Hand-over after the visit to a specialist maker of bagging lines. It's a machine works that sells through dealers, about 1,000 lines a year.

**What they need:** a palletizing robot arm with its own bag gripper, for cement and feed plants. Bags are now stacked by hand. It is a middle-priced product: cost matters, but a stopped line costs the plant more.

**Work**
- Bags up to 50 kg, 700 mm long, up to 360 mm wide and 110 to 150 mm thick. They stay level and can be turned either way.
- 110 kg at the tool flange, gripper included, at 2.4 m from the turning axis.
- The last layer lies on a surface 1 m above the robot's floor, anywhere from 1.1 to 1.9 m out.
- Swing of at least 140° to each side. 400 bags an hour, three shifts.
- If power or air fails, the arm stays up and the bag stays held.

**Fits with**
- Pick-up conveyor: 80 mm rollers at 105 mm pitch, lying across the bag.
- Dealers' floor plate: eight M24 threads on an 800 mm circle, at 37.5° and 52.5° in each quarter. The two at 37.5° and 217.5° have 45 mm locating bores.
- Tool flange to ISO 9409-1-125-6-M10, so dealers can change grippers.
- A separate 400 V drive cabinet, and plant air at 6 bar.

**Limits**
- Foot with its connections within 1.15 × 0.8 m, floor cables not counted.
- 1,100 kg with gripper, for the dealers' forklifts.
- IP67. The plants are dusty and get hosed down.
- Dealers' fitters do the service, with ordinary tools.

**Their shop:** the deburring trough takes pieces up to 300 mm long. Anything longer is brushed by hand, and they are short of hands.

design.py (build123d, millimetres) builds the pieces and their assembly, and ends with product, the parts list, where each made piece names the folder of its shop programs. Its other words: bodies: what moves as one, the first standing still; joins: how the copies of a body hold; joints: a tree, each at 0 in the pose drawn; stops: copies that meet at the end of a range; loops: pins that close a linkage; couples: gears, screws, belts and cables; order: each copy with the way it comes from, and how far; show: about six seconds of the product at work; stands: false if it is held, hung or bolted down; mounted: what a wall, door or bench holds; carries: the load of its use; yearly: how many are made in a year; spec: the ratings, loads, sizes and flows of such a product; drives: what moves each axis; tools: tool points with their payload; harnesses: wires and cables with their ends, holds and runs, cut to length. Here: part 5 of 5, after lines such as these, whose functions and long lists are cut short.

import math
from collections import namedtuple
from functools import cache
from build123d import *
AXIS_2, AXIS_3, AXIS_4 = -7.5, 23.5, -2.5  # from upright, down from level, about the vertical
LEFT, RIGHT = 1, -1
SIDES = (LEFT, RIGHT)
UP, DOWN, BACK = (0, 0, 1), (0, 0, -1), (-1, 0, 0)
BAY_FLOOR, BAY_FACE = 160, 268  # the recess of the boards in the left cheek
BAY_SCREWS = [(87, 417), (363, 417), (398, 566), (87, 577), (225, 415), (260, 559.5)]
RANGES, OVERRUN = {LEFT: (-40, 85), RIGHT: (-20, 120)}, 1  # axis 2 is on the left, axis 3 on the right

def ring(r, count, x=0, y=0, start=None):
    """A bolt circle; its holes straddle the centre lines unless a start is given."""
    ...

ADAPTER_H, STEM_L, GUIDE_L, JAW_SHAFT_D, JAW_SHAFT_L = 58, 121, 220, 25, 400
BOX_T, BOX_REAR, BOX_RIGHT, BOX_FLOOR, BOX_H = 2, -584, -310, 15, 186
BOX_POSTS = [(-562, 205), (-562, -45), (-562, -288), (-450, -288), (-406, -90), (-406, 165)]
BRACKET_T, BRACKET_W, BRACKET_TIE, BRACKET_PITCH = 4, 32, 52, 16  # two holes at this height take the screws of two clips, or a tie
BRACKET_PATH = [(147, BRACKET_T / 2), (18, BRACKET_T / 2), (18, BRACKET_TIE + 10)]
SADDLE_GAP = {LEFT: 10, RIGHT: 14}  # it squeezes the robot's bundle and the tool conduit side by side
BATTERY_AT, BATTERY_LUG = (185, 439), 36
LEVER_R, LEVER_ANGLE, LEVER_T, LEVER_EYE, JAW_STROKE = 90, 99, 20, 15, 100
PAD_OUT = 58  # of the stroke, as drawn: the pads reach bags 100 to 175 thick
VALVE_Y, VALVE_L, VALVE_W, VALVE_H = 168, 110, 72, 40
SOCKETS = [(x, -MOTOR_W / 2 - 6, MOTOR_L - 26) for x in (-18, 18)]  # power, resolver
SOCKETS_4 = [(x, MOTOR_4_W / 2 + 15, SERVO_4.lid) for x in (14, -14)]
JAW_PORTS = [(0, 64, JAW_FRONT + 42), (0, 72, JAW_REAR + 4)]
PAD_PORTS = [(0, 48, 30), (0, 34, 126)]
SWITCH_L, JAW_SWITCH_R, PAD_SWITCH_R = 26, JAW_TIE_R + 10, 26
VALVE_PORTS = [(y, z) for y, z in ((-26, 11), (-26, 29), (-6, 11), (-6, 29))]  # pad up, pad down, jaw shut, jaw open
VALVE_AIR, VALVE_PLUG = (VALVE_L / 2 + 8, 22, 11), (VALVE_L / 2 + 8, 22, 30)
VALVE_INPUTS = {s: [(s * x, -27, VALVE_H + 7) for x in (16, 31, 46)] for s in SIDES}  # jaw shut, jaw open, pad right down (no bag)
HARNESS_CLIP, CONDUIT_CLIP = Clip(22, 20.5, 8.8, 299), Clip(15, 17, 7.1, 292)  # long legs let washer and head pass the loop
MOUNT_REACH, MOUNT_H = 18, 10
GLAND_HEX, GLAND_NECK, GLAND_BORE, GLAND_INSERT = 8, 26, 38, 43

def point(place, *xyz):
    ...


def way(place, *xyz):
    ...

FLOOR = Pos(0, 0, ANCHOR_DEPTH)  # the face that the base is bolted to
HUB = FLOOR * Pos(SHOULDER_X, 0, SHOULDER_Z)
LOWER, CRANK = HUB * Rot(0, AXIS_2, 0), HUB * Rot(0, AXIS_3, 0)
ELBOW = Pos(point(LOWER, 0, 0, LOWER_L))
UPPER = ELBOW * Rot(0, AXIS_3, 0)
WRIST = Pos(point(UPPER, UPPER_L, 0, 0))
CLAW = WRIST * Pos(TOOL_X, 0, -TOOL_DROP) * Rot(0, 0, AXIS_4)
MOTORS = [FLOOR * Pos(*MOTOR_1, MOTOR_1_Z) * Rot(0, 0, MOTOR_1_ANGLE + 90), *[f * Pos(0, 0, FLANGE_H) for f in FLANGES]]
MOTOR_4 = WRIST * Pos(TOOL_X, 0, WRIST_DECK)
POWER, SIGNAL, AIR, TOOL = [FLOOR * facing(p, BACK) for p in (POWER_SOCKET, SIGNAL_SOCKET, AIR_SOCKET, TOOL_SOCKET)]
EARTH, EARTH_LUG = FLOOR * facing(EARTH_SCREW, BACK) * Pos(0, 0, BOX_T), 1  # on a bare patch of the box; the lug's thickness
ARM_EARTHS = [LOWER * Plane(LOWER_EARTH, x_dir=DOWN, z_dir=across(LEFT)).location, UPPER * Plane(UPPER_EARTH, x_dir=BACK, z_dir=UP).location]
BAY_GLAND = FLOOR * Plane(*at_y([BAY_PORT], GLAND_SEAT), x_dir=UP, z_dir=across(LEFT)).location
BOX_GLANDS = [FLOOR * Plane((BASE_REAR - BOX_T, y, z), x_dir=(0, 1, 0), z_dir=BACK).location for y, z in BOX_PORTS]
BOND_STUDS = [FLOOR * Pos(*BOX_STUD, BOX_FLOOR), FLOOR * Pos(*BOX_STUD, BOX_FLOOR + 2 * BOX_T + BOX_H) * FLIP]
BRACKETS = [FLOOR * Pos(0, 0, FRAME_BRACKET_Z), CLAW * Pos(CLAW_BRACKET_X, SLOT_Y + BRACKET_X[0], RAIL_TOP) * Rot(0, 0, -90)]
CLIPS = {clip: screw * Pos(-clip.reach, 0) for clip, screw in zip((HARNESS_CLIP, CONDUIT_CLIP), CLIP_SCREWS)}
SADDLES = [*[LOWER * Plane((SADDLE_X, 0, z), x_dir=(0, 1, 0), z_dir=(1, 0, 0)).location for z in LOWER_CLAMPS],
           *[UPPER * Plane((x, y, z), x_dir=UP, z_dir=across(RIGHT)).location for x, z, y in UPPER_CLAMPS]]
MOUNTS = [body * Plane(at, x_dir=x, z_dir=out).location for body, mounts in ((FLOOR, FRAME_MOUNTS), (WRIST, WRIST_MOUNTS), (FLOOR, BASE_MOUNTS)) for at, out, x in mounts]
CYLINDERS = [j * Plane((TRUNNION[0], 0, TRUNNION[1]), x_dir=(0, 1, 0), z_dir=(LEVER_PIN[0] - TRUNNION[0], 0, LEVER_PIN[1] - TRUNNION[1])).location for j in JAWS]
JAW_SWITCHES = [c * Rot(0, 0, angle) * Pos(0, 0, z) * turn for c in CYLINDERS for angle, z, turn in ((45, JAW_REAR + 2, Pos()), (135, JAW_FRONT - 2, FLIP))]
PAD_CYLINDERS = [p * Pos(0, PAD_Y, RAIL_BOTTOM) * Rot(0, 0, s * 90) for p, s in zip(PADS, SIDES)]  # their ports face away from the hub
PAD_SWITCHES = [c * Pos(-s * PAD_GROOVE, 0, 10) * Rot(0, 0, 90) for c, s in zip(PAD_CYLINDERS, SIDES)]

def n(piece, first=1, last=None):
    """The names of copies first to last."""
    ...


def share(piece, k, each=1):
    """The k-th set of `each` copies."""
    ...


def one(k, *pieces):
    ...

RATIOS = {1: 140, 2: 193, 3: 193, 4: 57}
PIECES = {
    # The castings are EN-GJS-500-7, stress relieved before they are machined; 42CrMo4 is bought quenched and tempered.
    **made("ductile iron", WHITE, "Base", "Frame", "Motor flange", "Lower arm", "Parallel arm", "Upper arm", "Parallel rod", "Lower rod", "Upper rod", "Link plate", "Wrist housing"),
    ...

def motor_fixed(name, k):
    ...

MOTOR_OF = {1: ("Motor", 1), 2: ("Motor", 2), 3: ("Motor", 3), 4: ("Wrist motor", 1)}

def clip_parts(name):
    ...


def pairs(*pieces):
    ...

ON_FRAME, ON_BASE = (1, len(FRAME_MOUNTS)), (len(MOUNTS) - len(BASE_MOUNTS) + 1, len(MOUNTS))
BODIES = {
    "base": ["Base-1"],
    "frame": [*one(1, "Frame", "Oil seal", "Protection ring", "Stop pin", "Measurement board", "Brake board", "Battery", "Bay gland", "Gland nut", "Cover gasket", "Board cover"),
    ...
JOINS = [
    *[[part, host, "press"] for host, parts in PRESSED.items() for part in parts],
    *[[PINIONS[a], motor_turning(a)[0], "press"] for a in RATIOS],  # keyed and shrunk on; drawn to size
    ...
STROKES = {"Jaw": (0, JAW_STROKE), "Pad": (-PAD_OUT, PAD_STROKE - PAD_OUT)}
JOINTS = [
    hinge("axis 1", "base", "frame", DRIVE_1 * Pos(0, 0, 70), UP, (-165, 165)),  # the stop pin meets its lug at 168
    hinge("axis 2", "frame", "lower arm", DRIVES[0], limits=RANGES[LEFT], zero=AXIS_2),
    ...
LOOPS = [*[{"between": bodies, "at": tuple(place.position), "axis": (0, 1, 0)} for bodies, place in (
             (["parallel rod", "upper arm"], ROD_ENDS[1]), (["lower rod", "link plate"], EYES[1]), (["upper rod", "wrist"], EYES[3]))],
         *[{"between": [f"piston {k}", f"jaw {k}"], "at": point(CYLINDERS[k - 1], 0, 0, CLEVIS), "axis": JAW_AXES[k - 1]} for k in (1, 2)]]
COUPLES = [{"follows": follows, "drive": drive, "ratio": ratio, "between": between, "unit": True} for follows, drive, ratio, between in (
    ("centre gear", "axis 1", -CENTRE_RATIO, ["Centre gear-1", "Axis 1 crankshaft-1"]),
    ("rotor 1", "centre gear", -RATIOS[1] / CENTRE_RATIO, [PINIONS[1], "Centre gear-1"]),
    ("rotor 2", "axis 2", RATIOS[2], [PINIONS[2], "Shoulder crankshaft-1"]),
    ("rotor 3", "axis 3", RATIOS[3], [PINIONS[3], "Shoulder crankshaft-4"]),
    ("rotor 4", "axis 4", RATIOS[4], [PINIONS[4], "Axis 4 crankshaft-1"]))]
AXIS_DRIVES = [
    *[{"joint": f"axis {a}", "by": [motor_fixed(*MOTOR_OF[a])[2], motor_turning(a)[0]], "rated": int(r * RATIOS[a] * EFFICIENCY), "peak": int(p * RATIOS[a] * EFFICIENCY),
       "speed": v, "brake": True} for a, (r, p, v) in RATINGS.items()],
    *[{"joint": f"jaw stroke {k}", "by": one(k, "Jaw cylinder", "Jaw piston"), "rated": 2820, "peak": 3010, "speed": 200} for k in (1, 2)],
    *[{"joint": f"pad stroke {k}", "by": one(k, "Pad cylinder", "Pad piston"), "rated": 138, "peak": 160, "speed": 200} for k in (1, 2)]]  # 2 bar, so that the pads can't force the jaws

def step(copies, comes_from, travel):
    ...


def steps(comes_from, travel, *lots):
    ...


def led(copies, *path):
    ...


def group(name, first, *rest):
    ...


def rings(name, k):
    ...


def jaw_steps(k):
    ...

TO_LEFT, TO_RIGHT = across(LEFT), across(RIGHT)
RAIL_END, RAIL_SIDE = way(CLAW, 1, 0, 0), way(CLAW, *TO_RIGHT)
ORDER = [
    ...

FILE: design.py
    *steps(TO_RIGHT, 140, "Link O ring-1", "Link support ring-1", "@linkage", rings("Link", 2), "Link nut-1", "Link cap-1", "@lower rod",
           *[[f"{p}-{k}" for k in (1, 2, 4)] for p in ("Locking washer", "Washer screw")]),
    step("Bay gland-1", TO_LEFT, 150), step("Gland nut-1", TO_RIGHT, 30),
    # The finished harness and the tool conduit are drawn in here, and tied under the deck while the rear of the base is still open
    *steps(BACK, 40, clip_parts("Harness"), clip_parts("Conduit"), pairs("Clip washer"), pairs("Clip screw")), step(pairs("Clip nut"), (1, 0, 0), 20),
    *steps(TO_LEFT, 130, "Bay gland insert-1", "Gland cap-1", n("Short standoff", 1, 4) + n("Long standoff", 1, 4), one(1, "Measurement board", "Brake board", "Battery"),
           n("Board screw", 1, 8) + pairs("Battery screw")),
    group("box", "Box floor-1", step("Earth stud-1", DOWN, 20), *steps(UP, 220, "Box wall-1", "Box front-1"),
          *steps(BACK, 40, one(1, "Power socket", "Signal socket", "Air coupling", "Tool socket"), pairs("Box gland")),
          *steps((1, 0, 0), 30, ["Power socket nut-1", *n("Panel nut", 1, 3)], n("Gland nut", 2, 3)),
          step(n("Box post", 1, len(BOX_POSTS)), UP, 220), step(share("Post screw", 1, len(BOX_POSTS)), DOWN, 30)),
    # The box goes on over the two tails; their glands are closed, and their ends plugged, from its open top
    step("@box", BACK, 100), step([*n("Box screw", 1, 4), "Earth screw-1"], BACK, 30),
    *steps(BACK, 40, one(1, "Harness gland insert", "Conduit gland insert"), n("Gland cap", 2, 3)),
    *[s for k in (1, 2) for s in (led(f"Cable saddle-{k}", way(LOWER, 50, 0, 0), (0, 180, 0)), step(share("Lower saddle screw", k, 2), way(LOWER, *BACK), 80))],
    led("Cable saddle-3", (0, -45, 0), way(UPPER, -425, 0, 0), way(UPPER, 0, 0, 160)), step(share("Upper saddle screw", 1, 2), TO_LEFT, 50),
    led("Cable saddle-4", (0, -36, 0), way(UPPER, 80, 0, -12), way(UPPER, 0, 0, 160)), step(share("Upper saddle screw", 2, 2), TO_LEFT, 50),
    step("Earth screw-2", TO_LEFT, 80), step("Earth screw-3", way(UPPER, *UP), 130),
    group("cover", "Board cover-1", step(pairs("Guard stud"), TO_RIGHT, 30), *steps(TO_LEFT, 30, n("Button cap", 1, 4), "Button guard-1", pairs("Guard nut"))),
    group("lid", "Box lid-1", *steps(UP, 20, "Earth stud-2", "Vent plug-1"), *steps(DOWN, 20, "Panel nut-4", "Lid gasket-1", "Earth nut-2")),
    *steps(UP, 40, "Earth nut-1", "@lid", share("Post screw", 2, len(BOX_POSTS))),
    *steps(TO_LEFT, 60, "Cover gasket-1", n("Cover spacer", 1, len(BAY_SCREWS)), "@cover", n("Cover screw", 1, len(BAY_SCREWS))),
    *[group(f"rail {k}", f"Rail-{k}", step(share("Slot nut", k, 4), RAIL_END, 760),
            *steps(way(CLAW, 0, -s, 0), 50, share("Trunnion block", k, 2), share("Trunnion bush", k, 2), share("Block washer", k, 4), share("Block screw", k, 4)))
      for k, s in zip((1, 2), SIDES)],
    group("claw", "@rail 1", *steps(RAIL_SIDE, 100, one(1, "Jaw cylinder", "Jaw piston"), one(2, "Jaw cylinder", "Jaw piston"), "@rail 2"),
          step(n("Slot nut", 9, 30), RAIL_END, 760),
          *steps(UP, 80, "Hub plate-1", n("Hub plate screw", 1, 8), "Valve terminal-1", pairs("Valve screw"), "Cable bracket-2", pairs("Claw bracket screw")),
          *steps(DOWN, 40, ["Pad plate-1", *pairs("Carriage plate")], n("Plate screw", 1, 12)),
          *steps(UP, 140, pairs("Guide bush"), one(1, "Pad cylinder", "Pad piston"), one(2, "Pad cylinder", "Pad piston")), step(n("Cylinder screw", 1, 8), DOWN, 40),
          *jaw_steps(1), *jaw_steps(2),
          step(pairs("Pad switch"), UP, 130), *[step(f"Jaw switch-{k}", way(place, 1, 0, 0), 20) for k, place in enumerate(JAW_SWITCHES, 1)]),
    group("adapter", "Claw adapter-1", step("Dowel-1", UP, 30), step("Dowel-2", DOWN, 30)),
    *steps(DOWN, 100, "@adapter", "@claw", n("Claw bolt", 1, 6), pairs("Pad stem"), pairs("Guide rod")),
    led(pairs("Pressure pad"), (0, 0, -30), way(CLAW, 0, -480, 0)), step(pairs("Stem screw", "Guide screw"), DOWN, 30)]

# ---------------------------------------------------------------- wiring
# Rails, all fused in the controller's cabinet, whose stop circuit drops the motor contactors and RELEASE:
#   400 V, three phases an axis, 16 A and 39 at the peak (axis 4: 4 and 12): power socket -> each motor's power plug, with its own earth
#   three more earths: power socket -> box and base, and on to the lid; -> lower arm; -> upper arm
#   +24V_BRAKE and RELEASE, 2.8 A: power socket -> brake board J1; J2 -> each brake, through the motor's power plug; insulated for 600 V, as they lie among the phases
#   +24V, 0.1 A, and RS-422: signal socket -> measurement board J5; J1 to J4 -> each resolver, 2 V and 0.03 A; 3.6 V battery -> J6; all five screens are earthed at the board
#   24 V, 0.3 A, with IO-Link, and air at 6 bar: tool socket and air coupling -> tool conduit -> valve terminal -> jaw and pad cylinders; six cylinder switches -> its inputs
# Without current the valves stay as they are, so nothing moves. Without air only the end locks keep the jaws shut, and they are still too weak for the worst load (293 N m against 299); the hand valve vents the claw for service.
BRAKE_AMPS = {1: 0.8, 2: 0.8, 3: 0.8, 4: 0.4}
PHASE_WIRES = {axis: ("0.75 mm2", 4) if axis == 4 else ("4 mm2", 16) for axis in RATIOS}
PHASES = {"U": "black", "V": "brown", "W": "grey", "PE": "green-yellow"}
MOTOR_PINS = {"U": 1, "V": 2, "PE": 3, "BRAKE": 4, "0V": 5, "W": 6}  # M23 and M17 power inserts, 5 + PE: the third place is the leading earth contact
BRAKE_FEED = {"+24V_BRAKE": "red", "0V": "blue", "RELEASE": "orange"}
LINK_NETS, COLOURS = ("TX_P", "TX_N", "RX_P", "RX_N"), ("white", "brown", "green", "yellow", "grey", "pink", "black")


def end(copy, by, place, at, out, **more):
    return {"on": copy, "by": by, "at": point(place, *at), "out": way(place, *out), **more}


def over_floor(*points):
    return [point(FLOOR, *p) for p in points]


BOX_ON, BOARDS_IN = {"after": "Gland cap-2"}, {"after": "Board screw-1"}


def contacts(copy, place, pattern):
    """Crimp contacts, which latch into the back of a panel socket and can be released again."""
    return end(copy, "ferrule", place, (0, 0, -16), DOWN, pins={str(k): point(place, *p, -16) for k, p in enumerate(pattern, 1)}, **BOX_ON)


def sealed(room, name, place, cap):
    """The hold in a gland, and the breakout in the room behind it."""
    return {f"{room} gland": {"by": f"{name} gland insert-1", "at": point(place, 0, 0, (GLAND_HEX + GLAND_NECK) / 2), "along": way(place, *UP), "after": f"Gland cap-{cap}"},
            room: {"at": point(place, 0, 0, GLAND_NECK + 16), "along": way(place, *UP)}}


def clipped(name, clip):
    return {"by": f"{name} clip liner-1", "at": point(CLIPS[clip], 0, 0, clip.height), "along": UP, "after": "Clip nut-1"}


def bracketed(k, d):
    return {"tie": f"Cable bracket-{k}", "at": point(BRACKETS[k - 1], BRACKET_PATH[-1][0] - (BRACKET_T + d) / 2, 0, BRACKET_TIE), "along": UP}


def tied(k, d):
    return {"tie": f"Tie mount-{k}", "at": point(MOUNTS[k - 1], MOUNT_REACH, 0, MOUNT_H + d / 2), "along": way(MOUNTS[k - 1], 0, 1, 0)}


def saddled(side):
    return {f"saddle {k}": {"by": f"Cable saddle-{k}", "at": point(place, 7 * side + 1, 0, SADDLE_GAP[side] / 2), "along": way(place, 0, 1, 0), "after": f"Cable saddle-{k}"}
            for k, place in enumerate(SADDLES, 1)}


def covered(cover, *runs):
    return [{"via": run, "cover": cover} for run in runs]


def along_arms(side, lengths):
    """From the frame over axis 2, through both arms and over the elbow, to the wrist."""
    y = 16 * side
    return [lengths[0], point(HUB, -20, 14 + y, -110), point(LOWER, 30, 14 + y, 130), "saddle 1", lengths[1], "saddle 2", lengths[2], point(LOWER, 5, y, 790), point(ELBOW, 10, y, 0),
            point(UPPER, 120, 20 + y, 100), "saddle 3", lengths[3], "saddle 4", lengths[4], point(UPPER, 930, y, 8), point(WRIST, 10, y, -5), point(WRIST, 85, y, -55)]


def through_axis_1(y):
    """From the tie under the deck down to the floor, and straight up the axis: the twist spreads over 750 at least."""
    return over_floor((-170, y, 95), (-75, y, 45), (0, y, 130), (0, y, 400))


def cable(kind, d, start, finish, nets, amps, first=1):
    """Its cores lie on like pins at both ends, from `first` on."""
    return {"kind": kind, "d": d, "from": start, "to": finish, "cores": [[net, str(k), str(k), COLOURS[k - 1], 0 if net == "SCREEN" else amps] for k, net in enumerate(nets, first)]}


def screened(d, start, finish, nets, amps):
    """Pairs, and the screen's drain wire on pin 7."""
    return cable(f"{len(nets)}x0.14 screened robot cable, twisted pairs, with drain wire", d, start, finish, [*nets, "SCREEN"], amps, 7 - len(nets))


def hose(start, finish, d):
    return {"kind": f"black PU hose {d}x{d - 2}", "d": d, "from": start, "to": finish}


MOTOR_PLUGS = {f"{name} {a}": end(motor_fixed(*MOTOR_OF[a])[1], by, place, at, DOWN if a == 4 else TO_RIGHT) for a, place in zip(RATIOS, [*MOTORS, MOTOR_4])
               for name, by, at in zip(("motor", "resolver"), ("M17 6" if a == 4 else "M23 6", "M12 8"), SOCKETS_4 if a == 4 else SOCKETS)}
ROBOT_HARNESS = {
    "name": "Robot harness", "after": "Gland nut-1",
    "ends": {"power": contacts("Power socket-1", POWER, ring(18.5, 12) + ring(9.5, 9) + [(0, 0)]), "signal": contacts("Signal socket-1", SIGNAL, ring(5, 6) + [(0, 0)]), **MOTOR_PLUGS,
             **{f"smb {k}": {"board": "Measurement board-1", "ref": f"J{k}", "keyed": "numbered by axis", **BOARDS_IN} for k in range(1, 6)},
             "earth": end("Box wall-1", "ring M6", Pos(EARTH.position), (0, 0, 0), UP, row=BACK, after="Earth screw-1"),
             **{f"{arm.lower()} earth": end(f"{arm} arm-1", "ring M6", place, (0, 0, 0), (1, 0, 0), row=way(place, *UP)) for arm, place in zip(("Lower", "Upper"), ARM_EARTHS)},
             "brake feed": {"board": "Brake board-1", "ref": "J1", **BOARDS_IN}, "brakes": {"board": "Brake board-1", "ref": "J2", **BOARDS_IN}},
    "holds": {**sealed("box", "Harness", BOX_GLANDS[0], 2), "base": tied(ON_BASE[0], 22), "turret": clipped("Harness", HARNESS_CLIP),
              "fork": tied(4, 21), "right": tied(1, 13), "rear": tied(2, 13), "rim": tied(3, 13), "left": tied(5, 13),
              **sealed("bay", "Bay", BAY_GLAND, 1), **saddled(LEFT), "wrist": tied(6, 10)},
    # Through axis 1 the sleeve is wide, so that each lead twists in it by itself
    "runs": [*covered("sleeve", ["power", 250, "box", 25, "box gland", 130, "base", 750, *through_axis_1(25), "turret", 240, point(FLOOR, 95, 12, 505), "fork", 130, "right"],
                      ["turret", 450, *over_floor((-45, 10, 535), (-160, -10, 459), (-233, 30, 392)), "rim", 405, point(FLOOR, -235, 290, 500), "motor 1"],
                      ["fork", 230, point(FLOOR, 245, 45, 485), "bay gland", 25, "bay"], ["fork", 190, point(FLOOR, 238, 42, 450), "left", 275, *over_floor((50, 110, 465), (30, 190, 478)), "rear"],
                      ["fork", *along_arms(LEFT, (835, 44, 775, 500, 467)), "wrist"],
                      ["rear", 455, "motor 2"], ["right", 560, point(FLOOR, 240, -170, 480), "motor 3"], ["wrist", 180, "motor 4"]),
             ["signal", 340, "box"], ["power", 290, "earth"], ["saddle 2", 105, "lower earth"], ["saddle 4", 105, "upper earth"],
             ["rim", 405, point(FLOOR, -215, 290, 500), "resolver 1"], ["rear", 440, "resolver 2"],
             ["right", 600, point(FLOOR, 255, -170, 480), "resolver 3"], ["wrist", 155, "resolver 4"],
             *[["bay", length, f"smb {k}"] for k, length in enumerate((160, 160, 160, 160, 160), 1)], ["bay", 85, "brake feed"], ["bay", 85, "brakes"]],
    "wires": [*[["PE", f"power.{pin}", f"{lug}.1", f"{size} mm2 flex 600 V green-yellow"] for pin, lug, size in ((20, "lower earth", 1.5), (21, "upper earth", 1.5), (22, "earth", 4))],
              *[[f"{phase}{'' if phase == 'PE' else a}", f"power.{4 * a - 4 + k}", f"motor {a}.{MOTOR_PINS[phase]}", f"{size} flex 600 V {colour}", 0 if phase == "PE" else amps]
                for a, (size, amps) in PHASE_WIRES.items() for k, (phase, colour) in enumerate(PHASES.items(), 1)],
              *[[net, f"power.{16 + k}", f"brake feed.{k}", f"0.75 mm2 flex PTFE 600 V {colour}", sum(BRAKE_AMPS.values())] for k, (net, colour) in enumerate(BRAKE_FEED.items(), 1)],
              *[[net, f"brakes.{pin}", f"motor {a}.{k}", f"0.5 mm2 flex PTFE 600 V {colour}", amps] for a, amps in BRAKE_AMPS.items()
                for net, pin, k, colour in ((f"BRAKE{a}", a, MOTOR_PINS["BRAKE"], "red"), ("0V", a + 4, MOTOR_PINS["0V"], "blue"))]],
    # Supply and data of the position link are two thin cables, which bear the twist of axis 1
    "cables": [cable("2x0.25 robot cable", 4.2, "signal", "smb 5", ("0V", "+24V"), 0.1), screened(4.4, "signal", "smb 5", LINK_NETS, 0.03),
               *[screened(5, f"smb {a}", f"resolver {a}", ("EXC_P", "EXC_N", f"SIN{a}", "VMID", f"COS{a}", "VMID"), 0.03) for a in RATIOS]]}
BATTERY_LEAD = {
    "name": "Battery lead", **BOARDS_IN,
    "ends": {"cell": end("Battery-1", "lead", FLOOR, (BATTERY_AT[0] + 15, BAY_FLOOR + 52, BATTERY_AT[1]), TO_LEFT, row=(1, 0, 0), pitch=2.5), "smb": {"board": "Measurement board-1", "ref": "J6"}},
    "runs": [["cell", 75, "smb"]], "wires": [["VBAT", "cell.1", "smb.1", "AWG24 red", 0.01], ["0V", "cell.2", "smb.2", "AWG24 black", 0.01]]}
LID_EARTH = {
    "name": "Lid earth", "after": "Box screw-1",
    "ends": {name: end(f"Box {name}-1", "ring M5", place, (0, 0, BOX_T), (1, 0, 0), row=way(place, *UP)) for name, place in zip(("floor", "lid"), BOND_STUDS)},
    "runs": [["floor", 290, "lid"]], "wires": [["PE", "floor.1", "lid.1", "2.5 mm2 flex 600 V green-yellow"]]}
VALVES = CLAW * Pos(0, VALVE_Y, -ADAPTER_H)
CLAW_LOOP = [(110, -55, 190), (200, -20, 285), (440, 90, 180), (570, 175, -60)]  # slack for axis 4
TOOL_CONDUIT = {
    "name": "Tool conduit", "after": "Gland nut-1",
    "ends": {"coupling": end("Air coupling-1", "fitting", AIR, (0, 0, -16), DOWN, **BOX_ON), "socket": end("Tool socket-1", "M12 5", TOOL, (0, 0, -16), DOWN, **BOX_ON),
             "air": end("Valve terminal-1", "fitting", VALVES, VALVE_AIR, (1, 0, 0)), "valves": end("Valve terminal-1", "M12 5", VALVES, VALVE_PLUG, (1, 0, 0))},
    "holds": {**sealed("box", "Conduit", BOX_GLANDS[1], 3), "base": tied(ON_BASE[1], 16), "turret": clipped("Conduit", CONDUIT_CLIP), **saddled(RIGHT),
              "wrist": tied(7, 16), "horn": tied(8, 16), "claw": bracketed(2, 16) | {"after": "Claw bolt-1"}},
    "runs": [*covered("sleeve", ["box", 25, "box gland", 185, "base", 800, *through_axis_1(-25), "turret", *along_arms(RIGHT, (920, 44, 750, 500, 466)), "wrist",
                                 295, point(WRIST, 205, -72, -30), "horn", 1210, *[point(WRIST, *p) for p in CLAW_LOOP], "claw"]),
             ["coupling", 160, "box"], ["socket", 120, "box"], ["claw", 310, "air"], ["claw", 262, "valves"]],
    "cables": [hose("coupling", "air", 10), {"kind": "M12 IO-Link cable, 3 cores, for robots", "d": 4.4, "from": "socket", "to": "valves", "amps": 0.3}]}
CYLINDER_PORTS = [(k, side, valve, *port) for k, side in ((1, -1), (2, 1)) for valve, port in zip(VALVE_PORTS, [
    *[("Pad", PAD_CYLINDERS[k - 1], p) for p in PAD_PORTS], *[("Jaw", CYLINDERS[k - 1], p) for p in JAW_PORTS]])]
HOSES = [{"name": f"Hose {i}", "ends": {"valve": end("Valve terminal-1", "fitting", VALVES, (side * (VALVE_L / 2 + 8), *valve), (side, 0, 0)),
                                        "cylinder": end(f"{name} cylinder-{k}", "fitting", place, port, UP)},
          "runs": [["valve", length, *([point(CLAW, side * 135, 30, port[2] / 2 - 35)] if name == "Pad" else []), "cylinder"]], "cables": [hose("valve", "cylinder", 6)]}
         for i, ((k, side, valve, name, place, port), length) in enumerate(zip(CYLINDER_PORTS, 2 * (280, 260, 295, 440)), 1)]
SWITCH_PORTS = [(*switch, socket) for k, side in ((1, -1), (2, 1)) for switch, socket in zip(
    [*[(f"Jaw switch-{i}", JAW_SWITCHES[i - 1], JAW_SWITCH_R) for i in (2 * k - 1, 2 * k)], (f"Pad switch-{k}", PAD_SWITCHES[k - 1], PAD_SWITCH_R)], VALVE_INPUTS[side])]
SWITCH_LEADS = [{"name": f"Switch lead {i}", "ends": {"switch": end(copy, "lead", place, (r, 0, SWITCH_L), UP), "input": end("Valve terminal-1", "M8 3", VALVES, socket, UP, keyed="numbered")},
                 "runs": [["switch", length, point(CLAW, math.copysign(135, socket[0]), 120, 25), "input"]],
                 "cables": [{"kind": "black M8 sensor cable, 3 cores, for robots", "d": 3, "from": "switch", "to": "input", "amps": 0.02}]}
                for i, ((copy, place, r, socket), length) in enumerate(zip(SWITCH_PORTS, (445, 450, 350, 495, 400, 350)), 1)]
FLOOR_CABLES = [{"name": f"{name} floor cable", "ends": {"robot": end(f"{name} socket-1", plug, socket, (0, 0, 18), UP),
                                                        "cabinet": {"by": "open", "at": point(FLOOR, -1150, socket.position.Y - 150, d / 2 + 1), "out": (1, 0.3, 0.1)}},
                 "runs": [["robot", length, "cabinet"]], "cables": [{"kind": f"grey ready-made {name.lower()} cable", "d": d, "from": "robot", "to": "cabinet", "amps": amps}]}
                for name, socket, plug, d, amps, length in (("Power", POWER, "M40", 24, 16, 528), ("Signal", SIGNAL, "M23", 9, 0.1, 552))]
HARNESSES = [ROBOT_HARNESS, BATTERY_LEAD, LID_EARTH, TOOL_CONDUIT, *HOSES, *SWITCH_LEADS, *FLOOR_CABLES]


def pose(seconds, a1, a2, a3, a4, jaws, pads):
    strokes = {f"{name} stroke {k}": v for k in (1, 2) for name, v in (("jaw", jaws * JAW_STROKE), ("pad", (pads - 1) * PAD_OUT))}
    return {"move": {"axis 1": a1, "axis 2": a2 - AXIS_2, "axis 3": a3 - AXIS_3, "axis 4": a4 - AXIS_4, **strokes}, "seconds": seconds}


product = {
    "name": "Four-axis palletizing robot with bag claw",
    "yearly": 1000,
    "pieces": PIECES,
    "bodies": BODIES,
    "joins": JOINS,
    "joints": JOINTS,
    "loops": LOOPS,
    "couples": COUPLES,
    "stops": [{"joint": f"{name.lower()} stroke {k}", "at": at, "between": one(k, f"{name} piston", f"{name} cylinder")}
              for name, limits in STROKES.items() for k in (1, 2) for at in limits]
             + [{"joint": f"axis {a}", "at": limit + turn * OVERRUN - zero, "between": [arm, damper]}
                for a, side, arm, zero in ((2, LEFT, "Lower arm-1", AXIS_2), (3, RIGHT, "Parallel arm-1", AXIS_3))
                for limit, turn, damper in zip(RANGES[side], (-1, 1), share("Damper", a - 1, 2))],
    "drives": AXIS_DRIVES,
    "tools": [{"on": "Tool disc-1", "at": tuple(CLAW.position), "payload_kg": 110}],
    "harnesses": HARNESSES,
    "order": ORDER,
    "show": [pose(0.9, 0, 15, 40, 0, 1, 0), pose(0.6, 0, 15, 40, 0, 0, 1), pose(0.8, 0, 5, 0, 0, 0, 1), pose(1.2, 90, 30, 5, -90, 0, 1),
             pose(0.7, 90, 48, 22, -90, 0, 1), pose(0.6, 90, 48, 22, -90, 1, 0), pose(0.7, 90, 20, 0, -90, 1, 0), pose(1.2, 0, AXIS_2, AXIS_3, AXIS_4, 0, 0)],
    "carries": [{"on": n("Tine", 1, 14), "newtons": 500}],
    "stands": False,
    "mounted": ["Base-1", *n("Anchor bolt", 1, 4)],
    # The base is open underneath; only insulated leads pass through it, between the sealed box and the sealed recess
    "spec": {"grams": 970000, "ip": 67},
}
